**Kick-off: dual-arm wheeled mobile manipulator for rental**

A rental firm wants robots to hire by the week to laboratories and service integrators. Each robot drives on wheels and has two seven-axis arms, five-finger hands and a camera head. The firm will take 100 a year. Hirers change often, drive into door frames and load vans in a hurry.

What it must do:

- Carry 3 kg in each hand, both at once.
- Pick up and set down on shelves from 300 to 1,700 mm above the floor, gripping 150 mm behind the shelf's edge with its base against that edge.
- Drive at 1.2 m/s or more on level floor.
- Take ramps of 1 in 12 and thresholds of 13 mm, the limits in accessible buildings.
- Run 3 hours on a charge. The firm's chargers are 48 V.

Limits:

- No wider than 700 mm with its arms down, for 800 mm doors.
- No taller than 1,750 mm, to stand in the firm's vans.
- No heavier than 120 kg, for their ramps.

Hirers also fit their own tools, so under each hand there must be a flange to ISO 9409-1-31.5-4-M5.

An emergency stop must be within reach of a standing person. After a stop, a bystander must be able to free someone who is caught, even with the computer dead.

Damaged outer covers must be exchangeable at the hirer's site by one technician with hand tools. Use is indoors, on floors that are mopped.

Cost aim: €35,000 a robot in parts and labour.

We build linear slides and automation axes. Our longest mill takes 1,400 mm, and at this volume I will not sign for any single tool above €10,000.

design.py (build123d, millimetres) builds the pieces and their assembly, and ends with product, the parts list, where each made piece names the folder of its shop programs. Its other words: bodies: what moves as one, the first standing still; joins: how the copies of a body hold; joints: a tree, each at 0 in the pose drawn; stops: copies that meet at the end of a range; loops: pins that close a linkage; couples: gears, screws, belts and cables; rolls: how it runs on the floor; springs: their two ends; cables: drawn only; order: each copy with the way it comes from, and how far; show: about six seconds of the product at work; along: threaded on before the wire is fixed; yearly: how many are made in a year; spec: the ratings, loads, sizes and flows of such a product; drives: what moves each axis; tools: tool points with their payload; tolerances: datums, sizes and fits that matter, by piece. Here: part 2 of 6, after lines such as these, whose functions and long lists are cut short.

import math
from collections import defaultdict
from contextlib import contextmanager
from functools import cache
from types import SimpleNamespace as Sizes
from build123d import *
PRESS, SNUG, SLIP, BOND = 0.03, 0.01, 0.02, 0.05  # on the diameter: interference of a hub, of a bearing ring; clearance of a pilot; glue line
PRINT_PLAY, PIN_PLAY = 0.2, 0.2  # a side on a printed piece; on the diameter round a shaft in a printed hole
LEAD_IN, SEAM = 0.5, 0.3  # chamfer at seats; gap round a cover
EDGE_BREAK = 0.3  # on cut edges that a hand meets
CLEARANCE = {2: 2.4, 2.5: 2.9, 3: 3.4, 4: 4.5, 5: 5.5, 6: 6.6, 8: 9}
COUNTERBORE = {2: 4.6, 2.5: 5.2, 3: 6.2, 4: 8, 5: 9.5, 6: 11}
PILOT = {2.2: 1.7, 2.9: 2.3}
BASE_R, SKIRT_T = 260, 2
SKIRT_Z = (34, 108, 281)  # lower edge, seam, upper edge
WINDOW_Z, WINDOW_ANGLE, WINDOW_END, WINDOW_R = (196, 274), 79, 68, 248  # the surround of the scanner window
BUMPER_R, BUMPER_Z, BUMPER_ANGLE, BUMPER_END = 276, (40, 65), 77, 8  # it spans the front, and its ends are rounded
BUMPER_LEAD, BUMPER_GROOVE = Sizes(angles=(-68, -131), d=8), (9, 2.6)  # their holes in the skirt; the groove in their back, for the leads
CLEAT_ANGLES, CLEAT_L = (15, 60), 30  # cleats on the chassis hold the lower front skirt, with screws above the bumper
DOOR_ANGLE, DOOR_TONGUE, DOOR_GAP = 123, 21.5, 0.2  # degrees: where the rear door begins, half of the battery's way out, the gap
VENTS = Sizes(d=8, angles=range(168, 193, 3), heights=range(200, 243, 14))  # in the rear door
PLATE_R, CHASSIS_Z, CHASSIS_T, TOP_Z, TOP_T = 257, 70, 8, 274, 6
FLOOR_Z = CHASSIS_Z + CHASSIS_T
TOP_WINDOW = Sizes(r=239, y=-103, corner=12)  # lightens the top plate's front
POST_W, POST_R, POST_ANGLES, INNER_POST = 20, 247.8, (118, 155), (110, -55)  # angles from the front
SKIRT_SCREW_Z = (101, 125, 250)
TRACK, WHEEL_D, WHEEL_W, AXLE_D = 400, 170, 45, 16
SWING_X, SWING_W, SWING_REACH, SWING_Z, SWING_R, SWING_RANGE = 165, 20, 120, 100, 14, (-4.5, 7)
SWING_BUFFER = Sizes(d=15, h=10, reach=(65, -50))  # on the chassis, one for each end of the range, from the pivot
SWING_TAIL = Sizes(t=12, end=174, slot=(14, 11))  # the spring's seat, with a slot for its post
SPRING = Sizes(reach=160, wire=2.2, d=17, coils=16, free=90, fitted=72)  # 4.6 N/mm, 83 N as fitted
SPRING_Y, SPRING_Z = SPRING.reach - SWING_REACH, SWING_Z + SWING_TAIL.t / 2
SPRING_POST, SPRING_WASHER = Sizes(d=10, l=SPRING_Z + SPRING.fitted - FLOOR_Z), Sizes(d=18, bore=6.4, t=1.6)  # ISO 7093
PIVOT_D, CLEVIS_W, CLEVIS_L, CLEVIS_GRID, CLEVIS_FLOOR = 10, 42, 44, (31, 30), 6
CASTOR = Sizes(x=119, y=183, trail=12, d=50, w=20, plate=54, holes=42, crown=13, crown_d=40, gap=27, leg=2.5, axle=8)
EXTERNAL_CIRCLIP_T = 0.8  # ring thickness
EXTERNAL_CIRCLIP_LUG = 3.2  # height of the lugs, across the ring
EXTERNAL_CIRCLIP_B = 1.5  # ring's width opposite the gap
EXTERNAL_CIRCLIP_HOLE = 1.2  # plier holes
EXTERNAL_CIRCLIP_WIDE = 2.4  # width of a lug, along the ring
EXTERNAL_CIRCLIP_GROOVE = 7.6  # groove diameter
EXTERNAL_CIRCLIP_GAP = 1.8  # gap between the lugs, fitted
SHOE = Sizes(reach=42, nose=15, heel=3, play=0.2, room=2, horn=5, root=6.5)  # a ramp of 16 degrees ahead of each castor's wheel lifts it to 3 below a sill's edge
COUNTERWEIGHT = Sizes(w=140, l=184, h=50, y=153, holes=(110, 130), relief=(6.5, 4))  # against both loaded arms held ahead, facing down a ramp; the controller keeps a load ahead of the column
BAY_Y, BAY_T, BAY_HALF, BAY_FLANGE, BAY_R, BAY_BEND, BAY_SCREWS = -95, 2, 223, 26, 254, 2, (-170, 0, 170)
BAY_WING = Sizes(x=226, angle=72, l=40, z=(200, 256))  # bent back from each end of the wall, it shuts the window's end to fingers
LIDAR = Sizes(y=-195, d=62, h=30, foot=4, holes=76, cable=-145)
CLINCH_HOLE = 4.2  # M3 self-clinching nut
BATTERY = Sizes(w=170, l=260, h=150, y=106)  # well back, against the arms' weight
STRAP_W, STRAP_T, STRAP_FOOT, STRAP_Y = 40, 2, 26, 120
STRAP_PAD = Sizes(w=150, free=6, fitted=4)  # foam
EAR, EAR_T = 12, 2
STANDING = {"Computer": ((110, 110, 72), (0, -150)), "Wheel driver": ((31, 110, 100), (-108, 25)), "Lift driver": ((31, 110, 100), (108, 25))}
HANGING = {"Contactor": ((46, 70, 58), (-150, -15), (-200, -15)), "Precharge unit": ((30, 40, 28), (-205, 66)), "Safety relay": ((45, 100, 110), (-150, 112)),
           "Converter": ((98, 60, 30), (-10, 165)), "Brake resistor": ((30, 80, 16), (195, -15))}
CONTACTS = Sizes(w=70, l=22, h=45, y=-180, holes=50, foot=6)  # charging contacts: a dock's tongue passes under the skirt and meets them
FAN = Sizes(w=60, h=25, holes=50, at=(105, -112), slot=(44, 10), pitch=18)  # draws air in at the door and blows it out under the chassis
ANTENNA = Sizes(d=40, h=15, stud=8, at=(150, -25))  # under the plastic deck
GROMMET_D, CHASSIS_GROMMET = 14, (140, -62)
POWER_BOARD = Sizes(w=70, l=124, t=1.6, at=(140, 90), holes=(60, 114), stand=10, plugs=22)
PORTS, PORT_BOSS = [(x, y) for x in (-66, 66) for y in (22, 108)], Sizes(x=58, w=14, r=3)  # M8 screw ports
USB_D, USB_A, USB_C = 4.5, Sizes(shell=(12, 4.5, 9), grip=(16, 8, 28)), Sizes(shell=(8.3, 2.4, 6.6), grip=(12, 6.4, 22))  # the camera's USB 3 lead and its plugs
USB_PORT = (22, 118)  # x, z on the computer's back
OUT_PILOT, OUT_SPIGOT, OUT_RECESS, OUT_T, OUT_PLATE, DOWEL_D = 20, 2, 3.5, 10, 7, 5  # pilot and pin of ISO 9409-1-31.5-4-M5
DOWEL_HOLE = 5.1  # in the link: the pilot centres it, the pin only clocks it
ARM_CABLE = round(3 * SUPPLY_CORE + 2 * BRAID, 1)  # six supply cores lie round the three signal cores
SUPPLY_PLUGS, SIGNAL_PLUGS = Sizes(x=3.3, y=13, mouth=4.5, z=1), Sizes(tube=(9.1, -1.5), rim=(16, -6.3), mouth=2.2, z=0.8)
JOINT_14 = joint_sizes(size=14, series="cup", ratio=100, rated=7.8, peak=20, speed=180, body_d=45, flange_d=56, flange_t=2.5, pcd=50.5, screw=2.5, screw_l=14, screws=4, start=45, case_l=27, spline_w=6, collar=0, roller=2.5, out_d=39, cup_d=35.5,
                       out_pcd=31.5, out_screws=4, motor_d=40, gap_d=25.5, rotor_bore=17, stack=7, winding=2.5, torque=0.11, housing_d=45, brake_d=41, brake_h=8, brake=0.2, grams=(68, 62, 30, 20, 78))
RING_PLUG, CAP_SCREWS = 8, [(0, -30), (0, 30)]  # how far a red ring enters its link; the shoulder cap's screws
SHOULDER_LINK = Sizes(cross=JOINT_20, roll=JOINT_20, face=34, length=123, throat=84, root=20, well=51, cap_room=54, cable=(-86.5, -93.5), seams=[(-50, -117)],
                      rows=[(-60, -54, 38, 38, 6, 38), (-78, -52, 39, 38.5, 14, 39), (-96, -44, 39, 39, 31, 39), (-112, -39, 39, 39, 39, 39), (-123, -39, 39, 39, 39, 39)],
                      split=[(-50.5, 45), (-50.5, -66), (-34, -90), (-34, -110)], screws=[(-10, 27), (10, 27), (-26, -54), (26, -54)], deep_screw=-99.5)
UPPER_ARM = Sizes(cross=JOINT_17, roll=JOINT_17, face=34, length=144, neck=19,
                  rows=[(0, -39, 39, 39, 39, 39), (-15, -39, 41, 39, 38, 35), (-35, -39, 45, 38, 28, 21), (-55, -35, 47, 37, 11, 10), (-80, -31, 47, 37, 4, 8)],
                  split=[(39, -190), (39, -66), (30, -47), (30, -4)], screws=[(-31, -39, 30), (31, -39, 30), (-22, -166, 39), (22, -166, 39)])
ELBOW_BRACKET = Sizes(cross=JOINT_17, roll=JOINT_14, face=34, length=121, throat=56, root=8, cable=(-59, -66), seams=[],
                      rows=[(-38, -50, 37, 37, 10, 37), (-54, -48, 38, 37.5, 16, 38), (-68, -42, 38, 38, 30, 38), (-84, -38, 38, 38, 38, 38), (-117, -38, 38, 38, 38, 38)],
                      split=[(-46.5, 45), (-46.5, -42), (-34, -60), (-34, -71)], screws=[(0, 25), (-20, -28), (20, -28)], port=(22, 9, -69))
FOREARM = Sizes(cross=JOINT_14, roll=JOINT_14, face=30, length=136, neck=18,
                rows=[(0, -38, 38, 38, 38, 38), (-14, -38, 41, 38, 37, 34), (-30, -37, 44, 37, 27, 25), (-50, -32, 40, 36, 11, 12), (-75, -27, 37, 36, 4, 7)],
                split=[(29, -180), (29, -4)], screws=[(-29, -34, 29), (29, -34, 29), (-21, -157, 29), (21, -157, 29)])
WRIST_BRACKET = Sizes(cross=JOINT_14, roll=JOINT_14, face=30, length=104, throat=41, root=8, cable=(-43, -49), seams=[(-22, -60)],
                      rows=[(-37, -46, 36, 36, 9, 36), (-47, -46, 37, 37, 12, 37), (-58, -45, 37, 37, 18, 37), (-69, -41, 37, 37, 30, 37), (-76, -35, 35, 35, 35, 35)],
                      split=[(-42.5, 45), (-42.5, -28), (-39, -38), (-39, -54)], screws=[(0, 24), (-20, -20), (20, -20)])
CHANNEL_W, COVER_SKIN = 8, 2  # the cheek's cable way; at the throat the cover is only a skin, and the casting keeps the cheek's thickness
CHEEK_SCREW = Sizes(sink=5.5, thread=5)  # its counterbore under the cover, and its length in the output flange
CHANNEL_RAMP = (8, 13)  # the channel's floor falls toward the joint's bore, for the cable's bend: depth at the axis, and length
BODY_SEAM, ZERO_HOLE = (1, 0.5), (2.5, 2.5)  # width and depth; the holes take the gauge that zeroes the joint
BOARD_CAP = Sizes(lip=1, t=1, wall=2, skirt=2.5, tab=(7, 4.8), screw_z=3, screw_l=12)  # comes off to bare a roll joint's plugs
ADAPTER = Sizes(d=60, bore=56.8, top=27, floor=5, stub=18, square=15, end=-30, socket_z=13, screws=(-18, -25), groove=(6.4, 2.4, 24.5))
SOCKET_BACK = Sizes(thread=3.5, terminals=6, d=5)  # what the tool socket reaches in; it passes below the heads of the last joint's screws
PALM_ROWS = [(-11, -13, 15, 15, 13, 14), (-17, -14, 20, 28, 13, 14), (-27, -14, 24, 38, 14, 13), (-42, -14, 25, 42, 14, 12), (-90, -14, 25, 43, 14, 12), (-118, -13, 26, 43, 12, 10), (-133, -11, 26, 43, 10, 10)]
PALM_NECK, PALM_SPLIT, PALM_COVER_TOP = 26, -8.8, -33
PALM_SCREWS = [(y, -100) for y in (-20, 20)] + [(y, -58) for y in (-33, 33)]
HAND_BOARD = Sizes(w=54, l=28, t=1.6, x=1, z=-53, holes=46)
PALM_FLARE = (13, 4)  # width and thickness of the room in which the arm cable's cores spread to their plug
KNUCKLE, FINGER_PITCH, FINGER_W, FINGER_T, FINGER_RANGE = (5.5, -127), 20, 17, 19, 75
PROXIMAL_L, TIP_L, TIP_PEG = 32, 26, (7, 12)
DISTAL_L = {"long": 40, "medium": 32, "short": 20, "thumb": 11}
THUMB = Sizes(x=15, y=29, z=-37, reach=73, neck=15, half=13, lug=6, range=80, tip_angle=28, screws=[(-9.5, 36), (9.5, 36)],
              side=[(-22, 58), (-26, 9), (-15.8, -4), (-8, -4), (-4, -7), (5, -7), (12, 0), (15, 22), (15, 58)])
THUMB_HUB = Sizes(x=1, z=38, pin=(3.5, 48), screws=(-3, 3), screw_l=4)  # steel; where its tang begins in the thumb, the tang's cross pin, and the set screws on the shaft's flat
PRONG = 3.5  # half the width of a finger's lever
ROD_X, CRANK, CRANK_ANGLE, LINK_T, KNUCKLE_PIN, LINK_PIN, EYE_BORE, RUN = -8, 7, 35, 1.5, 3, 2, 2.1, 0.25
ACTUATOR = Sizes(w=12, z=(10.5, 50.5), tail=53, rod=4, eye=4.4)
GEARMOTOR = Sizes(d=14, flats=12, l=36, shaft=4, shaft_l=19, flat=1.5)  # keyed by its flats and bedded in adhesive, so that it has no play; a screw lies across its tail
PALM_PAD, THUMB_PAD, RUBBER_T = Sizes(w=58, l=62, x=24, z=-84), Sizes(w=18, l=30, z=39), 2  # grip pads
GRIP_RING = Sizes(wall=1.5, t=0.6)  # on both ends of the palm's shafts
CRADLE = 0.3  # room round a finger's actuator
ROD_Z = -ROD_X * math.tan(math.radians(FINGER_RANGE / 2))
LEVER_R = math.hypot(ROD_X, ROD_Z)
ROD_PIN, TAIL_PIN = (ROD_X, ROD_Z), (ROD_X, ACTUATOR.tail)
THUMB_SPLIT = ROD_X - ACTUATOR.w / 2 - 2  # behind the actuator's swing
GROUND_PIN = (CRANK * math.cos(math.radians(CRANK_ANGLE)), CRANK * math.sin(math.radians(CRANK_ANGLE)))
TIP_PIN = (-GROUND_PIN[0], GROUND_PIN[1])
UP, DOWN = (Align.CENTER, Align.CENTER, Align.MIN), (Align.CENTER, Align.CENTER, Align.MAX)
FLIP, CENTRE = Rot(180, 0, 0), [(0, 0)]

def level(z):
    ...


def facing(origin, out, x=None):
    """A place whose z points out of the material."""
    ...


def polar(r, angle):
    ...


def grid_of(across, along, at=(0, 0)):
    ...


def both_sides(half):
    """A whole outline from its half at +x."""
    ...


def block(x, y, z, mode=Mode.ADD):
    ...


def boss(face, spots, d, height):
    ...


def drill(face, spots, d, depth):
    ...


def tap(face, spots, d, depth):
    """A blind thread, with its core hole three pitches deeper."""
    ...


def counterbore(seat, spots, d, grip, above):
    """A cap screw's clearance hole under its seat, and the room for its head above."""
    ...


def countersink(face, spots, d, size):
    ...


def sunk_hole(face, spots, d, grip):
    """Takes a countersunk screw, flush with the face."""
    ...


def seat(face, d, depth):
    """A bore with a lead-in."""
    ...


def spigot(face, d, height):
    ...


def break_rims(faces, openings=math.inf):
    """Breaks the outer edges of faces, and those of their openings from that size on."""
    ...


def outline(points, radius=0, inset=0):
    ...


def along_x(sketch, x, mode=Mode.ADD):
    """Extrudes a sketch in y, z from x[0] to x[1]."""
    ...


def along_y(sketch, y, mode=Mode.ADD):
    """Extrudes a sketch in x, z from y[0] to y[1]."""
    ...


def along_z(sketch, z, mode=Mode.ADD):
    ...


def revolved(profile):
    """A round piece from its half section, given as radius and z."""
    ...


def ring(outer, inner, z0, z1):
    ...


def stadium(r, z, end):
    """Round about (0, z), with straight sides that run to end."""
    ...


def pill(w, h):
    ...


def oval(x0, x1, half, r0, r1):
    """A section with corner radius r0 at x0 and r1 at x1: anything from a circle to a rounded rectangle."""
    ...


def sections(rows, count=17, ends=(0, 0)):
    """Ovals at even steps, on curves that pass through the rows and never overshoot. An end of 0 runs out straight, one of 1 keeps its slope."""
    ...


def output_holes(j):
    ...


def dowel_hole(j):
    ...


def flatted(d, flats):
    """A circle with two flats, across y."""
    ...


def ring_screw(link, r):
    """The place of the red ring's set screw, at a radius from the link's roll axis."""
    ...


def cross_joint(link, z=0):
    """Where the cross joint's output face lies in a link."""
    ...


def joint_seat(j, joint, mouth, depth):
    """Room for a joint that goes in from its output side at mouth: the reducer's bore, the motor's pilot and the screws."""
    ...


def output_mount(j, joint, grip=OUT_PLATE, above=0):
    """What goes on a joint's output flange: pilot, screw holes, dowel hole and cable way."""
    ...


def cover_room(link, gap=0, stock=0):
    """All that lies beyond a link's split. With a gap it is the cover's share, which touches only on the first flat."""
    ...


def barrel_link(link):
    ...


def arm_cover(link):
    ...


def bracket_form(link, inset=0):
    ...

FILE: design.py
def bracket_skin(link):
    """A cheek at -x that flows into a round body below its throat."""
    inside = -link.face - 1
    with BuildSketch() as throat:
        add(outline([(inside, -link.throat), (60, -link.throat), (60, 60), (inside, 60)]))
        fillet(throat.vertices().sort_by_distance((inside, -link.throat, 0))[0], link.root)
    with BuildPart() as part:
        add(bracket_form(link))
        along_y(throat.sketch, (-50, 50), Mode.SUBTRACT)
        boss(cross_joint(link) * level(-1), CENTRE, link.cross.out_d + 4, 1)
    return part.part


def cheek_cover_room(link, gap=0):
    """The cover's room, less the web that joins the cheek to the round body."""
    with BuildPart() as part:
        add(cover_room(link, gap))
        with BuildPart(mode=Mode.SUBTRACT):
            add(bracket_form(link, COVER_SKIN - gap))
            block((link.split[0][0], -link.face + 1), (-50, 50), (link.split[1][1] + 1, link.cable[1] - gap), Mode.INTERSECT)
    return part.part


def cable_way(link):
    """A channel under the cheek's cover that dives into the round body."""
    floor, (top, bottom), (depth, length) = -link.face - OUT_PLATE, link.cable, CHANNEL_RAMP
    with BuildPart() as part:
        along_y(outline([(floor + depth, 0), (floor, -length), (floor, min(top + 18, -20)), (-link.face + 2, top), (-18, top), (-18, bottom), (-100, bottom), (-100, 0)]), (-CHANNEL_W / 2, CHANNEL_W / 2))
    return part.part


def cheek_face(link, x=None):
    return facing((x or link.split[0][0], 0, 0), (-1, 0, 0), (0, -1, 0))


def cheek_grip(link):
    """The thickness of a cheek under the heads of its screws."""
    return -link.split[0][0] - link.face - CHEEK_SCREW.sink


def bracket_body(link):
    with BuildPart() as part:
        add(bracket_skin(link))
        add(cheek_cover_room(link), mode=Mode.SUBTRACT)
        add(cable_way(link), mode=Mode.SUBTRACT)
        for x, z in link.seams:
            with BuildPart(mode=Mode.SUBTRACT):
                block((x, 50), (-50, 50), (z, z - BODY_SEAM[0]))
                add(bracket_form(link, BODY_SEAM[1]), mode=Mode.SUBTRACT)
    return part.part


def bracket(link):
    with BuildPart() as part:
        add(bracket_body(link))
        output_mount(link.cross, cross_joint(link), cheek_grip(link), above=6)
        tap(cheek_face(link), link.screws, 2, 5.5)
    return part.part


def cheek_cover(link):
    with BuildPart() as part:
        add(bracket_skin(link))
        add(cheek_cover_room(link, SEAM), mode=Mode.INTERSECT)
        counterbore(cheek_face(link) * level(1.4), link.screws, 2, 1.4, 5)
    return part.part


def cap_screw_places(link, r):
    return [facing((0, side * r, -link.throat - BOARD_CAP.screw_z), (0, side, 0)) for side in (1, -1)]


def roll_seat(link):
    """Open to the throat, where a cap closes it."""
    joint_seat(link.roll, level(-link.length), link.length + link.rows[-1][0], link.length - link.roll.seat - link.throat)
    for place in cap_screw_places(link, 40):
        drill(place, CENTRE, 3, 40)


def make_board_cap():
    """The skirt ends well above the board's tallest parts; only two tabs for the set screws reach lower, where the board's rim is bare."""
    c, r = BOARD_CAP, JOINT_14.housing_d / 2
    plug, (width, depth) = r - PRINT_PLAY, c.tab
    with BuildPart() as part:
        add(revolved([(0, 0), (plug - c.wall, 0), (plug - c.wall, -depth), (plug - LEAD_IN, -depth), (plug, LEAD_IN - depth), (plug, 0), (r + c.lip, 0), (r + c.lip, c.t), (0, c.t)]))
        for side in (1, -1):
            block((side * width / 2, side * r), (-r, r), (-depth, -c.skirt), Mode.SUBTRACT)
        block((-r, 0), (-CHANNEL_W, CHANNEL_W), (-c.skirt, 0), Mode.SUBTRACT)
    return part.part


def make_shoulder_link():
    link = SHOULDER_LINK
    with BuildPart() as part:
        add(bracket(link))
        drill(level(link.root - link.throat), CENTRE, link.cap_room, link.root)
        drill(level(-link.throat), CENTRE, link.well, link.length - link.throat - OUT_PLATE)
        output_mount(link.roll, level(-link.length) * FLIP)
        drill(cheek_face(link, link.split[-1][0]), [(0, link.deep_screw)], 3, 12)
        tap(level(-link.throat), CAP_SCREWS, 2, 5.5)
    return part.part


def make_shoulder_link_cover():
    link = SHOULDER_LINK
    face, spot = cheek_face(link, link.split[-1][0]), [(0, link.deep_screw)]
    with BuildPart() as part:
        add(cheek_cover(link))
        boss(face, spot, 9, 1)
        counterbore(face * level(1.5), spot, 3, 1.5, 12)
    return part.part


def make_shoulder_cap():
    r = SHOULDER_LINK.well / 2
    with BuildPart() as part:
        add(revolved([(0, 0), (r - 2.2, 0), (r - 2.2, -2.2), (r - 0.5, -2.2), (r - 0.5, 0), (r + 1, 0), (r + 1, 1), (r, 2), (0, 2)]))
        along_z(Rot(0, 0, 90) * pill(math.dist(*CAP_SCREWS) + 7, 7), (0, 2))
        drill(level(2), CAP_SCREWS, CLEARANCE[2], 2)
    return part.part


def make_upper_arm():
    return barrel_link(UPPER_ARM)


def make_upper_arm_cover():
    return arm_cover(UPPER_ARM)


def service_port(inset=0):
    w, h, z = ELBOW_BRACKET.port
    return Pos(0, z) * pill(w - 2 * inset, h - 2 * inset)


def make_elbow_bracket():
    with BuildPart() as part:
        add(bracket(ELBOW_BRACKET))
        roll_seat(ELBOW_BRACKET)
        drill(ring_screw(ELBOW_BRACKET, 40), CENTRE, 3, 40)
        along_y(service_port(), (-50, 50), Mode.SUBTRACT)
    return part.part


def make_elbow_cover():
    return cheek_cover(ELBOW_BRACKET)


def make_service_plug():
    """The dark blank in each of the elbow's two ports."""
    r = ELBOW_BRACKET.rows[-1][3]
    with BuildPart() as part:
        along_y(service_port(PRINT_PLAY), (-r, 9 - r))
        with Locations((0, 0, ELBOW_BRACKET.port[2])):
            Cylinder(r - 0.3, 20, mode=Mode.INTERSECT)
    return part.part


def make_forearm():
    return barrel_link(FOREARM)


def make_forearm_cover():
    return arm_cover(FOREARM)


def make_wrist_bracket():
    with BuildPart() as part:
        add(bracket(WRIST_BRACKET))
        roll_seat(WRIST_BRACKET)
    return part.part


def make_wrist_cover():
    return cheek_cover(WRIST_BRACKET)


# ================================================================ hands
# A digit's own frame: its knuckle at the origin, the finger along -z, its pad toward +x.
FINGER_Y, KNUCKLES_W = [FINGER_PITCH * (k - 1.5) for k in range(4)], 4 * FINGER_PITCH + 4
PALM_SHAFT = KNUCKLES_W + 3
ACROSS = facing((0, 0, 0), (0, -1, 0))  # places on this face are given as x, z
LEVER = Rot(0, 0, 90 - FINGER_RANGE / 2)  # the lever points this way, in x, z


def adapter_profile():
    a, stub = ADAPTER, (ADAPTER.stub - 0.1) / 2
    return [(4, a.end), (stub - LEAD_IN, a.end), (stub, a.end + LEAD_IN), (stub, -a.floor), (a.d / 2 - 2, -a.floor), (a.d / 2, 2 - a.floor), (a.d / 2, a.top), (a.bore / 2, a.top), (a.bore / 2, 0), (4, 0)]


def stub_section(play):
    """A square with turned corners keys the palm to the adapter."""
    with BuildSketch() as sketch:
        Circle((ADAPTER.stub + play) / 2)
        Rectangle(ADAPTER.square + play, ADAPTER.square + play, mode=Mode.INTERSECT)
    return sketch.sketch


def make_hand_adapter():
    with BuildPart() as part:
        add(revolved(adapter_profile()))
        with BuildSketch() as flats:
            Circle(ADAPTER.stub)
            Rectangle(ADAPTER.square - 0.1, ADAPTER.square - 0.1, mode=Mode.SUBTRACT)
        along_z(flats.sketch, (ADAPTER.end, -ADAPTER.floor), Mode.SUBTRACT)
        spigot(Pos(), OUT_PILOT - SLIP, OUT_SPIGOT)
        drill(level(OUT_SPIGOT), CENTRE, 8, OUT_SPIGOT)
        sunk_hole(level(-ADAPTER.floor) * FLIP, output_holes(JOINT_14), 5, ADAPTER.floor)
        drill(Pos(), dowel_hole(JOINT_14), DOWEL_HOLE, ADAPTER.floor)
        width, depth, reach = ADAPTER.groove  # for the tool socket's cable
        along_z(Rot(0, 0, 90) * stadium(width / 2, reach, 0), (-depth, OUT_SPIGOT), Mode.SUBTRACT)
        drill(facing((-ADAPTER.d / 2, 0, ADAPTER.socket_z), (-1, 0, 0)), CENTRE, 8, 5)
        for z in ADAPTER.screws:
            drill(facing((-ADAPTER.stub / 2, 0, z), (-1, 0, 0)), CENTRE, 3, ADAPTER.stub / 2)
    return part.part


def make_tool_socket():
    s = SOCKET_BACK
    return revolved([(0, -s.terminals), (s.d / 2, -s.terminals), (s.d / 2, -s.thread), (4, -s.thread), (4, 0), (6, 0), (6, 1.5), (4, 4), (4, 6), (5, 7), (5, 12), (4, 13), (3, 13), (3, 9), (0, 9)])


def pin_holes(spots, d, half):
    drill(ACROSS * level(half), spots, d, 2 * half)


def digit_room(y):
    """What one digit needs of the piece that carries it: the knuckle's slot, and the cradle of its actuator, open to the back."""
    half, (front, rear) = ACTUATOR.w / 2 + CRADLE, ACTUATOR.z
    with BuildPart() as part:
        along_y(outline([(-25, front + 1), (11, front + 1), (11, 8), (30, 8), (30, -20), (-25, -20)]), (y - FINGER_W / 2 - 0.2, y + FINGER_W / 2 + 0.2))
        block((-25, ROD_X + half), (y - half, y + half), (front, rear + 2 * CRADLE))
        block((-25, ROD_X + 2.5), (y - 2.5, y + 2.5), (0, rear + 10))
    return part.part


@cache
def palm_skin():
    with BuildPart() as part:
        loft(sections(PALM_ROWS, 9, ends=(1, 1)))
    return part.part


def pad_outline(pad, play=0):
    return outline(both_sides([(pad.w / 2 + play, -pad.l / 2 - play), (pad.w / 2 + play, pad.l / 2 + play)]), 5)


def grip_pad(pad):
    with BuildPart() as part:
        along_z(pad_outline(pad), (0, RUBBER_T))
    return part.part


def make_palm_pad():
    return grip_pad(PALM_PAD)


def make_thumb_pad():
    return grip_pad(THUMB_PAD)


def gearmotor_screw(side):
    """The seat of the screw whose shank lies under the gearmotor's tail."""
    tail = THUMB.z - THUMB.lug - 2 - GEARMOTOR.l
    return facing((THUMB.x - 2.5, side * (THUMB.y + GEARMOTOR.flats / 2 + 4.5), tail - 1.1), (0, side, 0))


@cache
def palm(side):
    """side: the sign of y on which the thumb sits."""
    (x, z), half, y, board = KNUCKLE, KNUCKLES_W / 2, side * THUMB.y, HAND_BOARD
    with BuildPart() as part:
        add(palm_skin())
        block((-30, 40), (-50, 50), (z + 8, z - 20), Mode.SUBTRACT)
        block((-30, PALM_SPLIT), (-50, 50), (PALM_COVER_TOP, z), Mode.SUBTRACT)
        boss(level(-ADAPTER.floor) * FLIP, CENTRE, PALM_NECK - 1, 8)
        along_y(Pos(x, z) * outline([(-8, 11), (-6, -3), (-2, -6), (4, -6), (10, 0), (12, 11)], 2), (-half, half))
        for finger in FINGER_Y:
            add(Pos(x, 0, z) * digit_room(finger), mode=Mode.SUBTRACT)
        pin_holes([(x, z)], KNUCKLE_PIN + PIN_PLAY, 50)
        pin_holes([(x + u, z + v) for u, v in (GROUND_PIN, TAIL_PIN)], LINK_PIN + PIN_PLAY, 50)
        for out in (1, -1):
            drill(facing((x + TAIL_PIN[0], out * 50, z + TAIL_PIN[1]), (0, out, 0)), CENTRE, 8, 50 - half)
        along_x(Pos(0, PALM_PAD.z) * pad_outline(PALM_PAD, PRINT_PLAY), (PALM_PAD.x, 40), Mode.SUBTRACT)
        # Socket for the adapter's stub, and the cable's way to the board
        along_z(stub_section(0.1), (ADAPTER.end - 0.5, -ADAPTER.floor), Mode.SUBTRACT)
        countersink(level(-ADAPTER.floor), CENTRE, ADAPTER.square, (ADAPTER.stub - ADAPTER.square) / 2 + LEAD_IN)
        drill(level(ADAPTER.end), CENTRE, 9, 10)
        (wide, thick), cores = PALM_FLARE, board.x - board.t - SUPPLY_PLUGS.z
        along_x(outline(both_sides([(wide / 2, board.z + board.l / 2 + 1), (ARM_CABLE / 2, ADAPTER.end)])), (cores - thick / 2, cores + thick / 2), Mode.SUBTRACT)
        for height in ADAPTER.screws:
            counterbore(facing((-10.5, 0, height), (-1, 0, 0)), CENTRE, 3, 4, 6)
        block((-30, board.x + 2.5), (-board.w / 2 - 1, board.w / 2 + 1), (board.z - board.l / 2 - 1, board.z + board.l / 2 + 1), Mode.SUBTRACT)
        boss(facing((board.x + 2.5, 0, board.z), (-1, 0, 0)), grid_of(board.holes, 0), 5.5, 2.5)
        drill(facing((board.x, 0, board.z), (-1, 0, 0)), grid_of(board.holes, 0), PILOT[2.2], 5.6)
        block((0, 21), (side * 16, -side * 32), (z + 20, z + 48), Mode.SUBTRACT)
        # The thumb's notch, whose inner wall stops it where it faces the fingers; and the bore of its gearmotor
        notch = (THUMB.z - THUMB.lug - 0.3, THUMB.z + THUMB.lug + 0.3)
        along_z(Pos(THUMB.x, y + side * 1.5) * Rot(0, 0, -90) * stadium(THUMB.lug + 1.5, 0, 30), notch, Mode.SUBTRACT)
        drill(level(notch[1]), [(THUMB.x, y)], 2 * THUMB.lug + 1, notch[1] - notch[0])
        block((THUMB.x - THUMB.lug - 1.5, 40), (y + side * 1.5, side * 60), notch, Mode.SUBTRACT)
        along_z(Pos(THUMB.x, y) * flatted(GEARMOTOR.d + PIN_PLAY, GEARMOTOR.flats + PIN_PLAY), (z + 2, THUMB.z - THUMB.lug - 2), Mode.SUBTRACT)
        drill(gearmotor_screw(side), CENTRE, PILOT[2.2], 8)
        drill(gearmotor_screw(side) * level(5), CENTRE, COUNTERBORE[2], 5)
        drill(level(THUMB.z + THUMB.lug + 6), [(THUMB.x, y)], GEARMOTOR.shaft + RUN, 30)
        # Ways for the plugs of the thumb's actuator, its gearmotor and the outer fingers
        drill(facing((30, y - side * 12, THUMB.z - 3), (1, 0, 0)), CENTRE, 6.5, 60)
        edge = board.z - board.l / 2
        block((THUMB.x - 4, THUMB.x + 2), (y - side * 11.5, y), (edge + 3, z + 2), Mode.SUBTRACT)
        block((-30, THUMB.x), (y - side * 11.5, y - side * 7), (edge + 3, edge - 4), Mode.SUBTRACT)
        block((-30, x + ROD_X), (FINGER_Y[0] - 2.5, FINGER_Y[-1] + 2.5), (edge + 4, edge - 1), Mode.SUBTRACT)
        drill(facing((PALM_SPLIT, 0, 0), (-1, 0, 0), (0, -1, 0)), PALM_SCREWS, PILOT[2.2], 6.5)
    return part.part


def make_right_palm():
    return palm(-1)


def make_left_palm():
    with BuildPart() as part:
        add(palm(-1))
        mirror(about=Plane.XZ, mode=Mode.REPLACE)
    return part.part


def palm_shaft(d):
    """Runs across the palm through all four fingers, along z; its broken ends lead it in."""
    with BuildPart() as part:
        Cylinder(d / 2, PALM_SHAFT)
        chamfer(part.edges().filter_by(GeomType.CIRCLE), 0.3)
    return part.part

def grip_ring(d):
    """Needs no groove; drawn as it grips its shaft."""
    with BuildPart() as part:
        add(ring(d + 2 * GRIP_RING.wall, d - PRESS, 0, GRIP_RING.t))
        block((0, d + GRIP_RING.wall), (-0.3, 0.3), (0, GRIP_RING.t), Mode.SUBTRACT)
    return part.part


def make_knuckle_shaft():
    return palm_shaft(KNUCKLE_PIN)


def make_link_shaft():
    return palm_shaft(LINK_PIN)


def make_palm_cover():
    face = facing((PALM_SPLIT - 1.6, 0, 0), (-1, 0, 0), (0, -1, 0))
    with BuildPart() as part:
        add(palm_skin())
        block((-30, PALM_SPLIT), (-50, 50), (PALM_COVER_TOP - SEAM, -150), Mode.INTERSECT)
        with Locations(*[(KNUCKLE[0] + THUMB_SPLIT, y, KNUCKLE[1] + sum(ACTUATOR.z) / 2) for y in FINGER_Y]):
            Box(ACTUATOR.w, ACTUATOR.w + 2 * CRADLE, ACTUATOR.z[1] - ACTUATOR.z[0] + 4 * CRADLE, align=(Align.MIN, Align.CENTER, Align.CENTER), mode=Mode.SUBTRACT)
        counterbore(face, PALM_SCREWS, 2, 1.6, 8)
    return part.part


def make_hand_board():
    with BuildPart() as part:
        Box(HAND_BOARD.w, HAND_BOARD.l, HAND_BOARD.t, align=UP)
        drill(level(HAND_BOARD.t), grid_of(HAND_BOARD.holes, 0), 2.4, HAND_BOARD.t)
    return part.part


def thumb_skin():
    with BuildPart() as part:
        along_y(outline(THUMB.side, 2), (-THUMB.half, THUMB.half))
        along_z(outline(both_sides([(8, -27), (THUMB.half + 0.5, -18), (THUMB.half + 0.5, 10), (7, 19)])).rotate(Axis.Z, -90), (-10, 60), Mode.INTERSECT)
    return part.part


def make_thumb_base():
    side, split = THUMB.lug + PIN_PLAY / 2, THUMB_SPLIT
    with BuildPart() as part:
        add(thumb_skin())
        block((-30, split), (-20, 20), (-20, 70), Mode.SUBTRACT)
        block((THUMB_HUB.x - PIN_PLAY / 2, side), (-side, side), (THUMB_HUB.z - LEAD_IN, THUMB.reach), Mode.SUBTRACT)
        add(digit_room(0), mode=Mode.SUBTRACT)
        pin_holes(CENTRE, KNUCKLE_PIN, 20)
        pin_holes([GROUND_PIN, TAIL_PIN, THUMB_HUB.pin], LINK_PIN, 20)
        drill(facing((split, 0, 0), (-1, 0, 0), (0, -1, 0)), THUMB.screws, PILOT[2.2], 6.5)
    return part.part


def make_thumb_hub():
    """Carries the thumb on its gearmotor's shaft. The set screws' holes run through, so that it serves both hands."""
    h, lug = THUMB_HUB, THUMB.lug
    with BuildSketch() as side:
        add(stadium(lug, THUMB.reach, h.z))
        chamfer(side.vertices().group_by(Axis.Y)[0], 1)
    with BuildPart() as part:
        along_x(side.sketch, (-lug, lug))
        block((-lug, h.x), (-lug, lug), (h.z, THUMB.reach - THUMB.neck), Mode.SUBTRACT)
        seat(facing((lug, 0, THUMB.reach), (1, 0, 0)), GEARMOTOR.shaft, 2 * lug)
        pin_holes([(x, THUMB.reach) for x in h.screws], 3, lug)
        pin_holes([h.pin], LINK_PIN, lug)
    return part.part


def make_thumb_cover():
    with BuildPart() as part:
        add(thumb_skin())
        block((-30, THUMB_SPLIT), (-20, 20), (-3, 70), Mode.INTERSECT)
        counterbore(facing((THUMB_SPLIT - 1.6, 0, 0), (-1, 0, 0), (0, -1, 0)), THUMB.screws, 2, 1.6, 10)
    return part.part


def finger_section(z, shrink=0):
    return level(z) * oval(shrink - FINGER_T / 2, FINGER_T / 2 - shrink, FINGER_W / 2 - shrink / 2, 5, 5)


def make_finger_proximal():
    half, t, fork = FINGER_W / 2, FINGER_T / 2, 9.6 - PROXIMAL_L
    with BuildSketch() as side:
        Polygon((t, -PROXIMAL_L), (t, -9), (4, -6.9), (2, -3), (-1, 3), (-t, 4), (-t, -PROXIMAL_L), align=None)
        Circle(4.5)
        with Locations((0, -PROXIMAL_L)):
            Circle(t)
        add(LEVER * stadium(PRONG, LEVER_R, 0))
    with BuildPart() as part:
        along_y(side.sketch, (-half, half))
        with BuildPart(mode=Mode.INTERSECT):
            extrude(level(-9) * oval(-t - 0.2, t + 0.2, half + 0.2, 5, 5), 40, dir=(0, 0, -1))
            block((-20, 20), (-20, 20), (-9, 20))
        block((-20, 20), (-2.5, 2.5), (-9.5, 20), Mode.SUBTRACT)
        block((-6.5, 6.5), (-1.5, 1.5), (0, -PROXIMAL_L), Mode.SUBTRACT)
        block((-20, 20), (-4.3, 4.3), (fork, -50), Mode.SUBTRACT)
        pin_holes(CENTRE, KNUCKLE_PIN + RUN, half)
        pin_holes([(0, -PROXIMAL_L)], KNUCKLE_PIN, half)
        pin_holes([ROD_PIN], LINK_PIN, half)
    return part.part


def tip_place(kind):
    return level(-DISTAL_L[kind]) * Rot(0, THUMB.tip_angle if kind == "thumb" else 0, 0) * level(-4 if kind == "thumb" else 0)


def distal(kind):
    """The second phalanx, about its own joint, with a peg for the fingertip."""
    with BuildPart() as part:
        loft([finger_section(-9.9, 0.3), tip_place(kind) * finger_section(0, 1) if kind != "thumb" else tip_place(kind) * level(-0.5) * finger_section(0, 1)])
        with BuildSketch() as tongue:
            Circle(9.2)
            Polygon((-7, 0), (-7, -10.2), (7, -10.2), (7, 0), align=None)
        along_y(tongue.sketch, (-4, 4))
        block((-12, 12), (-1, 1), (12, -8.6), Mode.SUBTRACT)
        boss(tip_place(kind) * FLIP * level(-0.2), CENTRE, TIP_PEG[0], TIP_PEG[1])
        pin_holes(CENTRE, KNUCKLE_PIN + RUN, 5)
        pin_holes([TIP_PIN], LINK_PIN, 5)
    return part.part


def make_finger_distal_long():
    return distal("long")


def make_finger_distal_medium():
    return distal("medium")


def make_finger_distal_short():
    return distal("short")


def make_thumb_distal():
    return distal("thumb")


def fingertip_skin():
    t, half = FINGER_T / 2 - 1, FINGER_W / 2 - 0.5
    rows = [(0, -t, t, half, 5, 5), (-12, 0.5 - t, t - 0.8, half - 0.5, 6, 6), (-20, 1.2 - t, t - 3.5, half - 1.6, 5.5, 5.5), (2 - TIP_L, -6, 2, 4.4, 3.8, 3.8), (-TIP_L, -4, -0.6, 2, 1.6, 1.6)]
    with BuildPart() as part:
        loft(sections(rows, 12, ends=(1, 1)))
    return part.part


def make_fingertip_pad():
    with BuildPart() as part:
        add(fingertip_skin())
        drill(Pos(), CENTRE, TIP_PEG[0] + 0.1, TIP_PEG[1] + 0.3)
    return part.part


LINK_L = math.dist(GROUND_PIN, (TIP_PIN[0], TIP_PIN[1] - PROXIMAL_L))


def make_finger_link():
    with BuildPart() as part:
        with BuildSketch():
            with Locations((0, 0), (LINK_L, 0)):
                Circle(2.4)
            Rectangle(LINK_L, 3, align=(Align.MIN, Align.CENTER))
        extrude(amount=LINK_T)
        drill(level(LINK_T), [(0, 0), (LINK_L, 0)], EYE_BORE, LINK_T)
    return part.part


def actuator_eye(at, reach):
    """An eye on a pin, with a neck that reaches that far along z."""
    along_y(Pos(*at) * stadium(ACTUATOR.eye / 2, 0, reach), (-ACTUATOR.eye / 2, ACTUATOR.eye / 2))
    pin_holes([at], EYE_BORE, ACTUATOR.eye)


def make_finger_actuator():
    half = ACTUATOR.w / 2
    with BuildPart() as part:
        block((ROD_X - half, ROD_X + half), (-half, half), ACTUATOR.z)
        actuator_eye(TAIL_PIN, -3)
        drill(level(ACTUATOR.z[0]) * FLIP, [(ROD_X, 0)], ACTUATOR.rod + 0.1, 30)
    return part.part


def make_finger_actuator_rod():
    with BuildPart() as part:
        boss(level(ROD_Z + 2.5), [(ROD_X, 0)], ACTUATOR.rod, 31)
        actuator_eye(ROD_PIN, 3)
    return part.part


def make_thumb_gearmotor():
    with BuildPart() as part:
        along_z(flatted(GEARMOTOR.d, GEARMOTOR.flats), (-GEARMOTOR.l, 0))
        drill(Pos(), CENTRE, GEARMOTOR.shaft + 0.1, 8)
    return part.part


def make_thumb_gearmotor_shaft():
    """Its flat faces +y."""
    with BuildPart() as part:
        spigot(level(-8), GEARMOTOR.shaft - SLIP, GEARMOTOR.shaft_l + 8)
        block((-3, 3), (GEARMOTOR.flat, 3), (1.5, GEARMOTOR.shaft_l), Mode.SUBTRACT)
    return part.part


# ================================================================ base
def azimuth(angle):
    """Turns -y, the front, round to that angle."""
    return Rot(0, 0, angle)


RIM_POSTS = [azimuth(side * angle) * Pos(0, -POST_R) for angle in POST_ANGLES for side in (1, -1)]
POSTS = RIM_POSTS + [Pos(side * INNER_POST[0], INNER_POST[1]) for side in (1, -1)]
POST_HOLES = [(p.position.X, p.position.Y) for p in POSTS]
CASTOR_HOLES = [p for at in grid_of(2 * CASTOR.x, 2 * CASTOR.y) for p in grid_of(CASTOR.holes, CASTOR.holes, at)]
CLEVIS_HOLES = [p for side in (1, -1) for p in grid_of(*CLEVIS_GRID, (side * SWING_X, -SWING_REACH))]
SWING_BUFFER_HOLES = [p for reach in SWING_BUFFER.reach for p in grid_of(2 * SWING_X, 0, (0, reach - SWING_REACH))]
SPRING_HOLES = grid_of(2 * SWING_X, 0, (0, SPRING_Y))
COUNTERWEIGHT_HOLES = grid_of(*COUNTERWEIGHT.holes, (0, COUNTERWEIGHT.y))
CLEAT_SCREWS = [(side * angle, SKIRT_SCREW_Z[0]) for angle in CLEAT_ANGLES for side in (1, -1)]
CLEATS = [azimuth(angle) * Pos(0, -POST_R, FLOOR_Z) for angle, z in CLEAT_SCREWS]
CLEAT_HOLES = [(p.position.X, p.position.Y) for p in CLEATS]
FAN_HOLES = grid_of(FAN.holes, FAN.holes, FAN.at)
VENT_HOLES = [(angle, z) for angle in VENTS.angles for z in VENTS.heights]
STRAP_HOLES = grid_of(BATTERY.w + 2 * STRAP_T + STRAP_FOOT + 4, 0, (0, STRAP_Y))
CONTACT_HOLES = grid_of(CONTACTS.holes, 0, (0, CONTACTS.y))
BAY_HOLES = [(x, BAY_Y + BAY_FLANGE - 9) for x in BAY_SCREWS]
LIDAR_HOLES = grid_of(LIDAR.holes, 0, (0, LIDAR.y))
POWER_BOARD_HOLES = grid_of(*POWER_BOARD.holes, POWER_BOARD.at)
DECK_HOLES = grid_of(80, 0, (0, 215))
HARNESS_HOLES = grid_of(84, 0, (0, 22))
HARNESS_D, DUCT_HOLE = 25, (52, 129)
GROMMET_HOLES = grid_of(2 * CHASSIS_GROMMET[0], 0, (0, CHASSIS_GROMMET[1]))
BATTERY_STOPS = grid_of(0, BATTERY.l + 9.5, (0, BATTERY.y))  # screw heads in front of it and behind it


def ear_holes(size, at=(0, 0)):
    return grid_of(0, size[1] + EAR, at)


def unit_holes(units):
    return [p for size, *places in units.values() for at in places for p in ear_holes(size, at)]


def make_chassis_plate():
    top, inner, outer, tyre, nut = level(CHASSIS_T), (TRACK - WHEEL_W) / 2 - 4, (TRACK + WHEEL_W) / 2 + 4, WHEEL_D / 2 + 5, SWING_X - 34
    well = [(nut, -38), (inner, -38), (inner, -tyre), (outer, -tyre), (outer, tyre), (inner, tyre), (inner, 26), (nut, 26)]
    with BuildPart() as part:
        Cylinder(PLATE_R, CHASSIS_T, align=UP)
        for side in (1, -1):
            along_z(outline([(side * x, y) for x, y in well], 4), (0, CHASSIS_T), Mode.SUBTRACT)
        for k in (-1, 0, 1):
            along_z(Pos(*FAN.at) * Pos(0, k * FAN.pitch) * pill(FAN.slot[0] - 8 * abs(k), FAN.slot[1]), (0, CHASSIS_T), Mode.SUBTRACT)
        drill(top, POST_HOLES + CLEVIS_HOLES + CLEAT_HOLES + SPRING_HOLES, CLEARANCE[6], CHASSIS_T)
        sunk_hole(top, COUNTERWEIGHT_HOLES, 6, CHASSIS_T)
        drill(top, GROMMET_HOLES, GROMMET_D, CHASSIS_T)
        drill(top, unit_holes(STANDING) + CONTACT_HOLES + FAN_HOLES + SWING_BUFFER_HOLES, 4, CHASSIS_T)
        drill(top, CASTOR_HOLES + STRAP_HOLES + BATTERY_STOPS, 5, CHASSIS_T)
        break_rims(part.faces().filter_by(Plane.XY), openings=1.5 * GROMMET_D)
    return part.part


def make_counterweight():
    c = COUNTERWEIGHT
    with BuildPart() as part:
        Box(c.w, c.l, c.h, align=DOWN)
        chamfer(part.edges(), EDGE_BREAK)
        tap(Pos(), grid_of(*c.holes), 6, 14)
        drill(Pos(0, -c.y), BATTERY_STOPS[1:], *c.relief)  # clears the tip of the battery's rear stop screw
    return part.part


def make_skirt_cleat():
    with BuildPart() as part:
        Box(POST_W, POST_W, CLEAT_L, align=UP)
        tap(FLIP, CENTRE, 6, 10)
        drill(facing((0, -POST_W / 2, SKIRT_SCREW_Z[0] - FLOOR_Z), (0, -1, 0)), CENTRE, 4, POST_W)
    return part.part


def make_top_plate():
    top = level(TOP_T)
    with BuildSketch() as window:
        Circle(TOP_WINDOW.r)
        split(bisect_by=Plane.XZ.offset(-TOP_WINDOW.y))
        fillet(window.vertices(), TOP_WINDOW.corner)
    with BuildPart() as part:
        Cylinder(PLATE_R, TOP_T, align=UP)
        along_z(window.sketch, (0, TOP_T), Mode.SUBTRACT)
        drill(top, POST_HOLES, CLEARANCE[6], TOP_T)
        drill(top, PORTS, CLEARANCE[8], TOP_T)
        drill(top, HARNESS_HOLES, HARNESS_D, TOP_T)
        drill(top, [DUCT_HOLE], GROMMET_D, TOP_T)
        drill(top, [ANTENNA.at], ANTENNA.stud, TOP_T)
        drill(top, DECK_HOLES, CLEARANCE[4], TOP_T)
        drill(top, BAY_HOLES + unit_holes(HANGING), 4, TOP_T)
        drill(top, POWER_BOARD_HOLES, 3, TOP_T)
    return part.part


def make_post():
    length = TOP_Z - FLOOR_Z
    with BuildPart() as part:
        Box(POST_W, POST_W, length, align=UP)
        tap(level(length), CENTRE, 6, 14)
        tap(FLIP, CENTRE, 6, 14)
        drill(facing((0, -POST_W / 2, 0), (0, -1, 0)), [(0, z - FLOOR_Z) for z in SKIRT_SCREW_Z], 4, POST_W)
    return part.part


def make_swing_arm():
    """About its pivot; the wheel's axle lies one reach behind it, the spring on the tail. Two faces of its underside meet the buffers squarely."""
    (y, z), half, tail = (SWING_REACH, WHEEL_D / 2 - SWING_Z), SWING_W / 2, SWING_TAIL
    droop, bump = ([tuple(Vector(reach + way * half, FLOOR_Z + SWING_BUFFER.h - SWING_Z).rotate(Axis.Z, -angle))[:2] for way in (-1, 1)] for reach, angle in zip(SWING_BUFFER.reach, SWING_RANGE))
    under = [*bump, (-half, -SWING_R), (half, -SWING_R), *droop, (y - 17, z - SWING_R), (y + 17, z - SWING_R), (y + 23, -tail.t / 2), (tail.end, -tail.t / 2)]
    side = outline([*under, (tail.end, tail.t / 2), (y + 19, tail.t / 2), (y - 10, SWING_R), (bump[0][0], SWING_R)], 5)
    with BuildPart() as part:
        along_x(side, (-half, half))
        face = facing((half, 0, 0), (1, 0, 0))
        drill(face, CENTRE, PIVOT_D + 2, SWING_W)
        drill(face, [(y, z)], AXLE_D, SWING_W)
        drill(face, [(y, z + 14)], 5, SWING_W)
        along_z(Pos(0, SPRING.reach + 1) * Rot(0, 0, 90) * pill(*tail.slot), (-tail.t, tail.t), Mode.SUBTRACT)
    return part.part


def make_swing_clevis():
    """Stands on the chassis and carries a swing arm's pivot."""
    height, half = SWING_Z - FLOOR_Z, CLEVIS_L / 2
    top = height + SWING_R
    with BuildPart() as part:
        along_x(outline(both_sides([(half, 0), (half, top - 10), (half - 10, top)])), (-CLEVIS_W / 2, CLEVIS_W / 2))
        block((-SWING_W / 2 - 0.1, SWING_W / 2 + 0.1), (-half, half), (CLEVIS_FLOOR, top), Mode.SUBTRACT)
        drill(facing((CLEVIS_W / 2, 0, height), (1, 0, 0)), CENTRE, PIVOT_D, CLEVIS_W)
        tap(FLIP, grid_of(*CLEVIS_GRID), 6, 12)
        drill(level(top), [(CLEVIS_GRID[0] / 2, 0)], 4, SWING_R)
    return part.part


def make_spring_post():
    with BuildPart() as part:
        Cylinder(SPRING_POST.d / 2, SPRING_POST.l, align=UP)
        tap(level(SPRING_POST.l), CENTRE, 6, 16)
        tap(FLIP, CENTRE, 6, 16)
    return part.part


def make_wheel_spring():
    return ring(SPRING.d, SPRING.d - 2 * SPRING.wire, 0, SPRING.fitted)


def make_pivot_bush():
    return ring(PIVOT_D + 2.04, PIVOT_D + 0.04, 0, SWING_W)


def make_hub_motor_axle():
    """The stator's side of the hub motor, along z from the wheel's middle; a pin in its collar takes the torque."""
    collar = TRACK / 2 - SWING_X - SWING_W / 2
    with BuildPart() as part:
        add(revolved([(0, -14), (56, -14), (56, WHEEL_W / 2 - 4), (19, WHEEL_W / 2 - 4), (19, collar), (AXLE_D / 2 - 0.02, collar), (AXLE_D / 2 - 0.02, collar + SWING_W - 2), (7, collar + SWING_W - 2), (7, collar + SWING_W + 11), (0, collar + SWING_W + 11)]))
        boss(level(collar), [(14, 0)], 4.96, 8)
    return part.part


def make_hub_motor_wheel():
    r, w = WHEEL_D / 2, WHEEL_W / 2
    return revolved([(0, -w), (r - 22, -w), (r - 20, 2 - w), (r - 18, -w), (r - 5, -w), (r - 1.5, 2 - w), (r, 6 - w), (r, w - 6), (r - 1.5, w - 2), (r - 5, w), (19.05, w), (19.05, w - 3.9), (57, w - 3.9), (57, -14.1), (0, -14.1)])


def make_castor_plate():
    """Hangs from z = 0."""
    with BuildPart() as part:
        along_z(outline(both_sides([(CASTOR.plate / 2, -CASTOR.plate / 2), (CASTOR.plate / 2, CASTOR.plate / 2)]), 5), (-3, 0))
        boss(level(-7), CENTRE, 36, 4)
        boss(FLIP, CENTRE, 10, CASTOR.crown + 2)
        boss(level(-CASTOR.crown - 2), CENTRE, 14, 1.95)
        drill(Pos(), grid_of(CASTOR.holes, CASTOR.holes), CLEARANCE[5], 3)
    return part.part


CASTOR_AXLE, FORK_HALF = (CASTOR.trail, CASTOR.d / 2 - CHASSIS_Z), CASTOR.gap / 2 + CASTOR.leg


def make_castor_fork():
    y, z = CASTOR_AXLE
    with BuildPart() as part:
        boss(level(-CASTOR.crown), CENTRE, CASTOR.crown_d, 5.95)
        for x in ((-FORK_HALF, -CASTOR.gap / 2), (CASTOR.gap / 2, FORK_HALF)):
            along_x(outline([(-12, -10), (12, -10), (y + 9, z - 8), (y - 8, z - 8)], 2), x)
        drill(facing((FORK_HALF, y, z), (1, 0, 0)), CENTRE, CASTOR.axle + 0.1, 2 * FORK_HALF)
        drill(Pos(), CENTRE, 10.1, CASTOR.crown)
    return part.part


def make_castor_wheel():
    r, w, bore = CASTOR.d / 2, CASTOR.w / 2, CASTOR.axle / 2 + 0.05
    return revolved([(bore, -w), (r - 4, -w), (r - 1, 1 - w), (r, 3 - w), (r, w - 3), (r - 1, w - 1), (r - 4, w), (bore, w)])


def make_castor_shoe():
    """z = 0 on the floor. Its cheeks hang on the axle, between wheel and fork; its top bears under the fork's crown, and a horn on each cheek leans on the crown's back and holds the nose up."""
    s, y, r, half, top = SHOE, CASTOR.trail, CASTOR.d / 2, CASTOR.gap / 2 - SHOE.play, CHASSIS_Z - CASTOR.crown
    inside, tip = CASTOR.w / 2 + s.play, top + s.horn
    stop = math.sqrt((CASTOR.crown_d / 2) ** 2 - inside ** 2) + s.play
    root = (stop, r + 13)
    with BuildSketch() as side:
        add(outline([(-s.reach, s.nose), (0, s.heel), (y, s.heel), (y + 12, r - 8), (y + 12, tip), (stop, tip), root, (-8, top), (-21, top), (-s.reach, s.nose + 7)]))
        fillet(side.vertices().sort_by_distance(root)[1:], 2)
        fillet(side.vertices().sort_by_distance(root)[0], s.root)
    with BuildPart() as part:
        along_x(side.sketch, (-half, half))
        block((-inside, inside), (y - r - s.room, y + r), (0, tip), Mode.SUBTRACT)
        drill(facing((half, y, r), (1, 0, 0)), CENTRE, CASTOR.axle + 0.1, 2 * half)
    return part.part


def make_castor_axle():
    """A headed pin with a groove; z = 0 in the fork's middle."""
    r, groove, (z0, z1) = CASTOR.axle / 2, EXTERNAL_CIRCLIP_GROOVE / 2, (FORK_HALF, FORK_HALF + EXTERNAL_CIRCLIP_T + 0.1)
    return revolved([(0, -z0 - 2), (r + 1, -z0 - 2), (r + 1, -z0), (r, -z0), (r, z0), (groove, z0), (groove, z1), (r, z1), (r, z1 + 1.5), (r - LEAD_IN, z1 + 2), (0, z1 + 2)])


def make_external_circlip_ring():
    inner = EXTERNAL_CIRCLIP_GROOVE / 2  # it sits on the groove's floor
    across = EXTERNAL_CIRCLIP_GAP / 2 + EXTERNAL_CIRCLIP_WIDE / 2  # from the middle to a plier hole
    with BuildPart() as ring:
        with BuildSketch() as flat:
            with Locations((0, 0.2 * EXTERNAL_CIRCLIP_B)):
                Circle(inner + 0.8 * EXTERNAL_CIRCLIP_B)  # off centre: the ring thins towards its lugs
            with Locations((-across, -0.6 * inner), (across, -0.6 * inner)):
                Rectangle(EXTERNAL_CIRCLIP_WIDE, inner + EXTERNAL_CIRCLIP_LUG, align=(Align.CENTER, Align.MAX))
            Circle(inner + EXTERNAL_CIRCLIP_LUG, mode=Mode.INTERSECT)
            Circle(inner, mode=Mode.SUBTRACT)
            Rectangle(EXTERNAL_CIRCLIP_GAP, inner + 2 * EXTERNAL_CIRCLIP_LUG, align=(Align.CENTER, Align.MAX), mode=Mode.SUBTRACT)
            fillet(flat.vertices(), 0.15 * EXTERNAL_CIRCLIP_B)
            down = math.sqrt((inner + EXTERNAL_CIRCLIP_LUG - EXTERNAL_CIRCLIP_HOLE) ** 2 - across**2)
            with Locations((-across, -down), (across, -down)):
                Circle(EXTERNAL_CIRCLIP_HOLE / 2, mode=Mode.SUBTRACT)  # for the pliers
        extrude(amount=EXTERNAL_CIRCLIP_T)
    return ring.part


def rounded_box(w, l, h):
    along_z(outline(both_sides([(w / 2, -l / 2), (w / 2, l / 2)]), 3), (0, h))


def electrical_unit(size, *places):
    """A bought unit, standing on z = 0."""
    with BuildPart() as part:
        rounded_box(*size)
        rounded_box(size[0], size[1] + 2 * EAR, EAR_T)
        drill(level(EAR_T), ear_holes(size), CLEARANCE[4], EAR_T)
    return part.part


COMPUTER_SIZE, COMPUTER_AT = STANDING["Computer"]
COMPUTER_PORT = facing((USB_PORT[0], COMPUTER_SIZE[1] / 2, USB_PORT[1] - FLOOR_Z), (0, 1, 0))


def usb_socket(face, kind):
    with Locations(face):
        Box(*kind.shell, align=DOWN, mode=Mode.SUBTRACT)


def usb_plug(kind):
    """z = 0 at the socket's mouth; the contacts are left out"""
    with BuildPart() as part:
        rounded_box(*kind.grip)
        Box(*kind.shell, align=DOWN)
    return part.part


def make_computer():
    with BuildPart() as part:
        add(electrical_unit(COMPUTER_SIZE))
        usb_socket(COMPUTER_PORT, USB_A)
    return part.part


def make_charging_contacts():
    c = CONTACTS
    with BuildPart() as part:
        rounded_box(c.w, c.l, c.h)
        counterbore(level(c.foot), grid_of(c.holes, 0), 4, c.foot, c.h - c.foot)
    return part.part


def make_fan():
    """Frame, hub and struts; the blades are left out"""
    with BuildPart() as part:
        rounded_box(FAN.w, FAN.w, FAN.h)
        drill(level(FAN.h), CENTRE, FAN.w - 3, FAN.h)
        Cylinder(FAN.w / 4, FAN.h - 1, align=UP)
        with PolarLocations(0, 2, angular_range=180):
            Box(FAN.w - 1, 3, 3, align=UP)
        drill(level(FAN.h), grid_of(FAN.holes, FAN.holes), CLEARANCE[4], FAN.h)
    return part.part


def make_antenna():
    r, stud = ANTENNA.d / 2, ANTENNA.stud / 2
    return revolved([(0, -10), (stud, -10), (stud, 0), (r, 0), (r, ANTENNA.h - 4), (r - 4, ANTENNA.h), (0, ANTENNA.h)])


def make_battery():
    with BuildPart() as part:
        rounded_box(BATTERY.w, BATTERY.l, BATTERY.h)
    return part.part


def make_battery_pad():
    """Stuck under the strap, and drawn at its free thickness: the battery squeezes it by a third."""
    with BuildPart() as part:
        Box(STRAP_PAD.w, STRAP_W, STRAP_PAD.free, align=DOWN)
    return part.part


def bent_section(middle, t, radius):
    """The section of a bent sheet, from the corners of its middle line."""
    with BuildSketch() as sketch:
        with BuildLine():
            FilletPolyline(*middle, radius=radius + t / 2)
            offset(amount=t / 2, kind=Kind.INTERSECTION)
        make_face()
        for end, before in ((middle[0], middle[1]), (middle[-1], middle[-2])):
            way = (Vector(end) - Vector(before)).normalized()
            with Locations(Vector(end) + way * t):
                Rectangle(2 * t, 2 * t, rotation=math.degrees(math.atan2(way.Y, way.X)) % 90, mode=Mode.SUBTRACT)
    return sketch.sketch


def make_battery_strap():
    side, top, t = BATTERY.w / 2 + 2 + STRAP_T / 2, BATTERY.h + STRAP_PAD.fitted + STRAP_T / 2, STRAP_T
    with BuildPart() as part:
        along_y(bent_section(both_sides([(side + STRAP_FOOT, t / 2), (side, t / 2), (side, top)]), t, t), (-STRAP_W / 2, STRAP_W / 2))
        drill(level(t), [(x, 0) for x, y in STRAP_HOLES], CLEARANCE[5], t)
    return part.part


def make_scanner_bay():
    """Floor, back wall and two wings of the scanner's window, hung from the top plate."""
    floor, t, wing = WINDOW_Z[0], BAY_T, BAY_WING
    out, back = polar(wing.l, wing.angle)
    with BuildPart() as part:
        along_x(bent_section([(-BAY_R - 4, floor - t / 2), (BAY_Y, floor - t / 2), (BAY_Y, TOP_Z - t / 2), (BAY_Y + BAY_FLANGE, TOP_Z - t / 2)], t, BAY_BEND), (-BAY_HALF, BAY_HALF))
        with Locations((0, 0, floor)):
            Cylinder(BAY_R, 200, mode=Mode.INTERSECT)
        along_z(bent_section(both_sides([(wing.x + out, BAY_Y + back), (wing.x, BAY_Y)]), t, BAY_BEND), wing.z)
        drill(level(TOP_Z), BAY_HOLES, CLEARANCE[4], t)
        drill(level(floor), LIDAR_HOLES, CLINCH_HOLE, t)
        drill(level(floor), [(0, LIDAR.cable)], GROMMET_D, t)
    return part.part


def make_lidar():
    with BuildPart() as part:
        along_z(pill(LIDAR.holes + 10, 30), (0, LIDAR.foot))
        add(revolved([(0, 0), (LIDAR.d / 2, 0), (LIDAR.d / 2, LIDAR.h - 3), (LIDAR.d / 2 - 3, LIDAR.h), (0, LIDAR.h)]))
        drill(level(LIDAR.foot), grid_of(LIDAR.holes, 0), CLEARANCE[3], LIDAR.foot)
    return part.part


def sector(r0, r1, z, start, end):
    """Part of a ring, between two angles from the front."""
    with BuildPart() as part:
        with BuildSketch(Plane.XZ.rotated((0, 0, start - 90))):
            Polygon((r0, z[0]), (r1, z[0]), (r1, z[1]), (r0, z[1]), align=None)
        revolve(axis=Axis.Z, revolution_arc=end - start)
    return part.part


UPPER_Z, LOWER_Z = (SKIRT_Z[1] + SEAM, SKIRT_Z[2]), (SKIRT_Z[0], SKIRT_Z[1] - SEAM)
# Each panel: from and to in angle, from and to in height
PANELS = {"Upper skirt": (-DOOR_ANGLE, DOOR_ANGLE, *UPPER_Z), "Lower front skirt": (-90, 90, *LOWER_Z), "Lower rear skirt": (90 + DOOR_GAP, 270 - DOOR_GAP, *LOWER_Z),
          "Rear door": (DOOR_ANGLE + DOOR_GAP, 360 - DOOR_ANGLE - DOOR_GAP, *UPPER_Z)}
WINDOW = (-WINDOW_ANGLE, WINDOW_ANGLE, *WINDOW_Z)
TONGUE = (180 - DOOR_TONGUE, 180 + DOOR_TONGUE, FLOOR_Z, UPPER_Z[0])
NOTCH = (TONGUE[0] - DOOR_GAP, TONGUE[1] + DOOR_GAP, FLOOR_Z - 1, SKIRT_Z[1])


def on_skirt(angle, z):
    return azimuth(angle) * facing((0, -BASE_R, z), (0, -1, 0))


def panel_screws(name):
    """The angle and height of each screw into a rim post or a cleat."""
    start, end, z0, z1 = PANELS[name]
    posts = [(side * angle, z) for angle in POST_ANGLES for side in (1, -1) for z in SKIRT_SCREW_Z]
    return [(angle, z) for angle, z in posts + CLEAT_SCREWS if (angle - start) % 360 < end - start and z0 < z < z1]


def rolled(start, end, z0, z1, margin=0):
    return sector(BASE_R - SKIRT_T - margin, BASE_R + margin, (z0, z1), start, end)


def skirt_panel(name, tongue=None, notch=None):
    with BuildPart() as part:
        add(rolled(*PANELS[name]))
        if tongue:
            add(rolled(*tongue))
        if notch:
            add(rolled(*notch, margin=5), mode=Mode.SUBTRACT)
        chamfer([edge for edge in part.faces().filter_by(GeomType.PLANE).edges() if edge.length > 2 * SKIRT_T], EDGE_BREAK)
        for screw in panel_screws(name):
            drill(on_skirt(*screw), CENTRE, CLEARANCE[4], 2 * SKIRT_T)
    return part.part


def make_upper_skirt():
    """Open at the back, so that it springs off forward."""
    with BuildPart() as part:
        add(skirt_panel("Upper skirt"))
        add(rolled(*WINDOW, margin=5), mode=Mode.SUBTRACT)
    return part.part


def make_rear_door():
    """Behind it lie the fuses and relays; the battery slides out where its tongue was."""
    with BuildPart() as part:
        add(skirt_panel("Rear door", tongue=TONGUE))
        with Locations(*[on_skirt(*vent) for vent in VENT_HOLES]):
            Cylinder(VENTS.d / 2, 2 * SKIRT_T, align=DOWN, mode=Mode.SUBTRACT)
            Cone(VENTS.d / 2, VENTS.d / 2 + 2 * EDGE_BREAK, 2 * EDGE_BREAK, mode=Mode.SUBTRACT)
    return part.part

def lower_skirt(name, lead, notch=None):
    """Half a ring, so that it comes straight off with its bumper."""
    with BuildPart() as part:
        add(skirt_panel(name, notch=notch))
        drill(on_skirt(lead, sum(BUMPER_Z) / 2), CENTRE, BUMPER_LEAD.d, 2 * SKIRT_T)
    return part.part


def make_lower_front_skirt():
    return lower_skirt("Lower front skirt", BUMPER_LEAD.angles[0])


def make_lower_rear_skirt():
    return lower_skirt("Lower rear skirt", BUMPER_LEAD.angles[1], NOTCH)
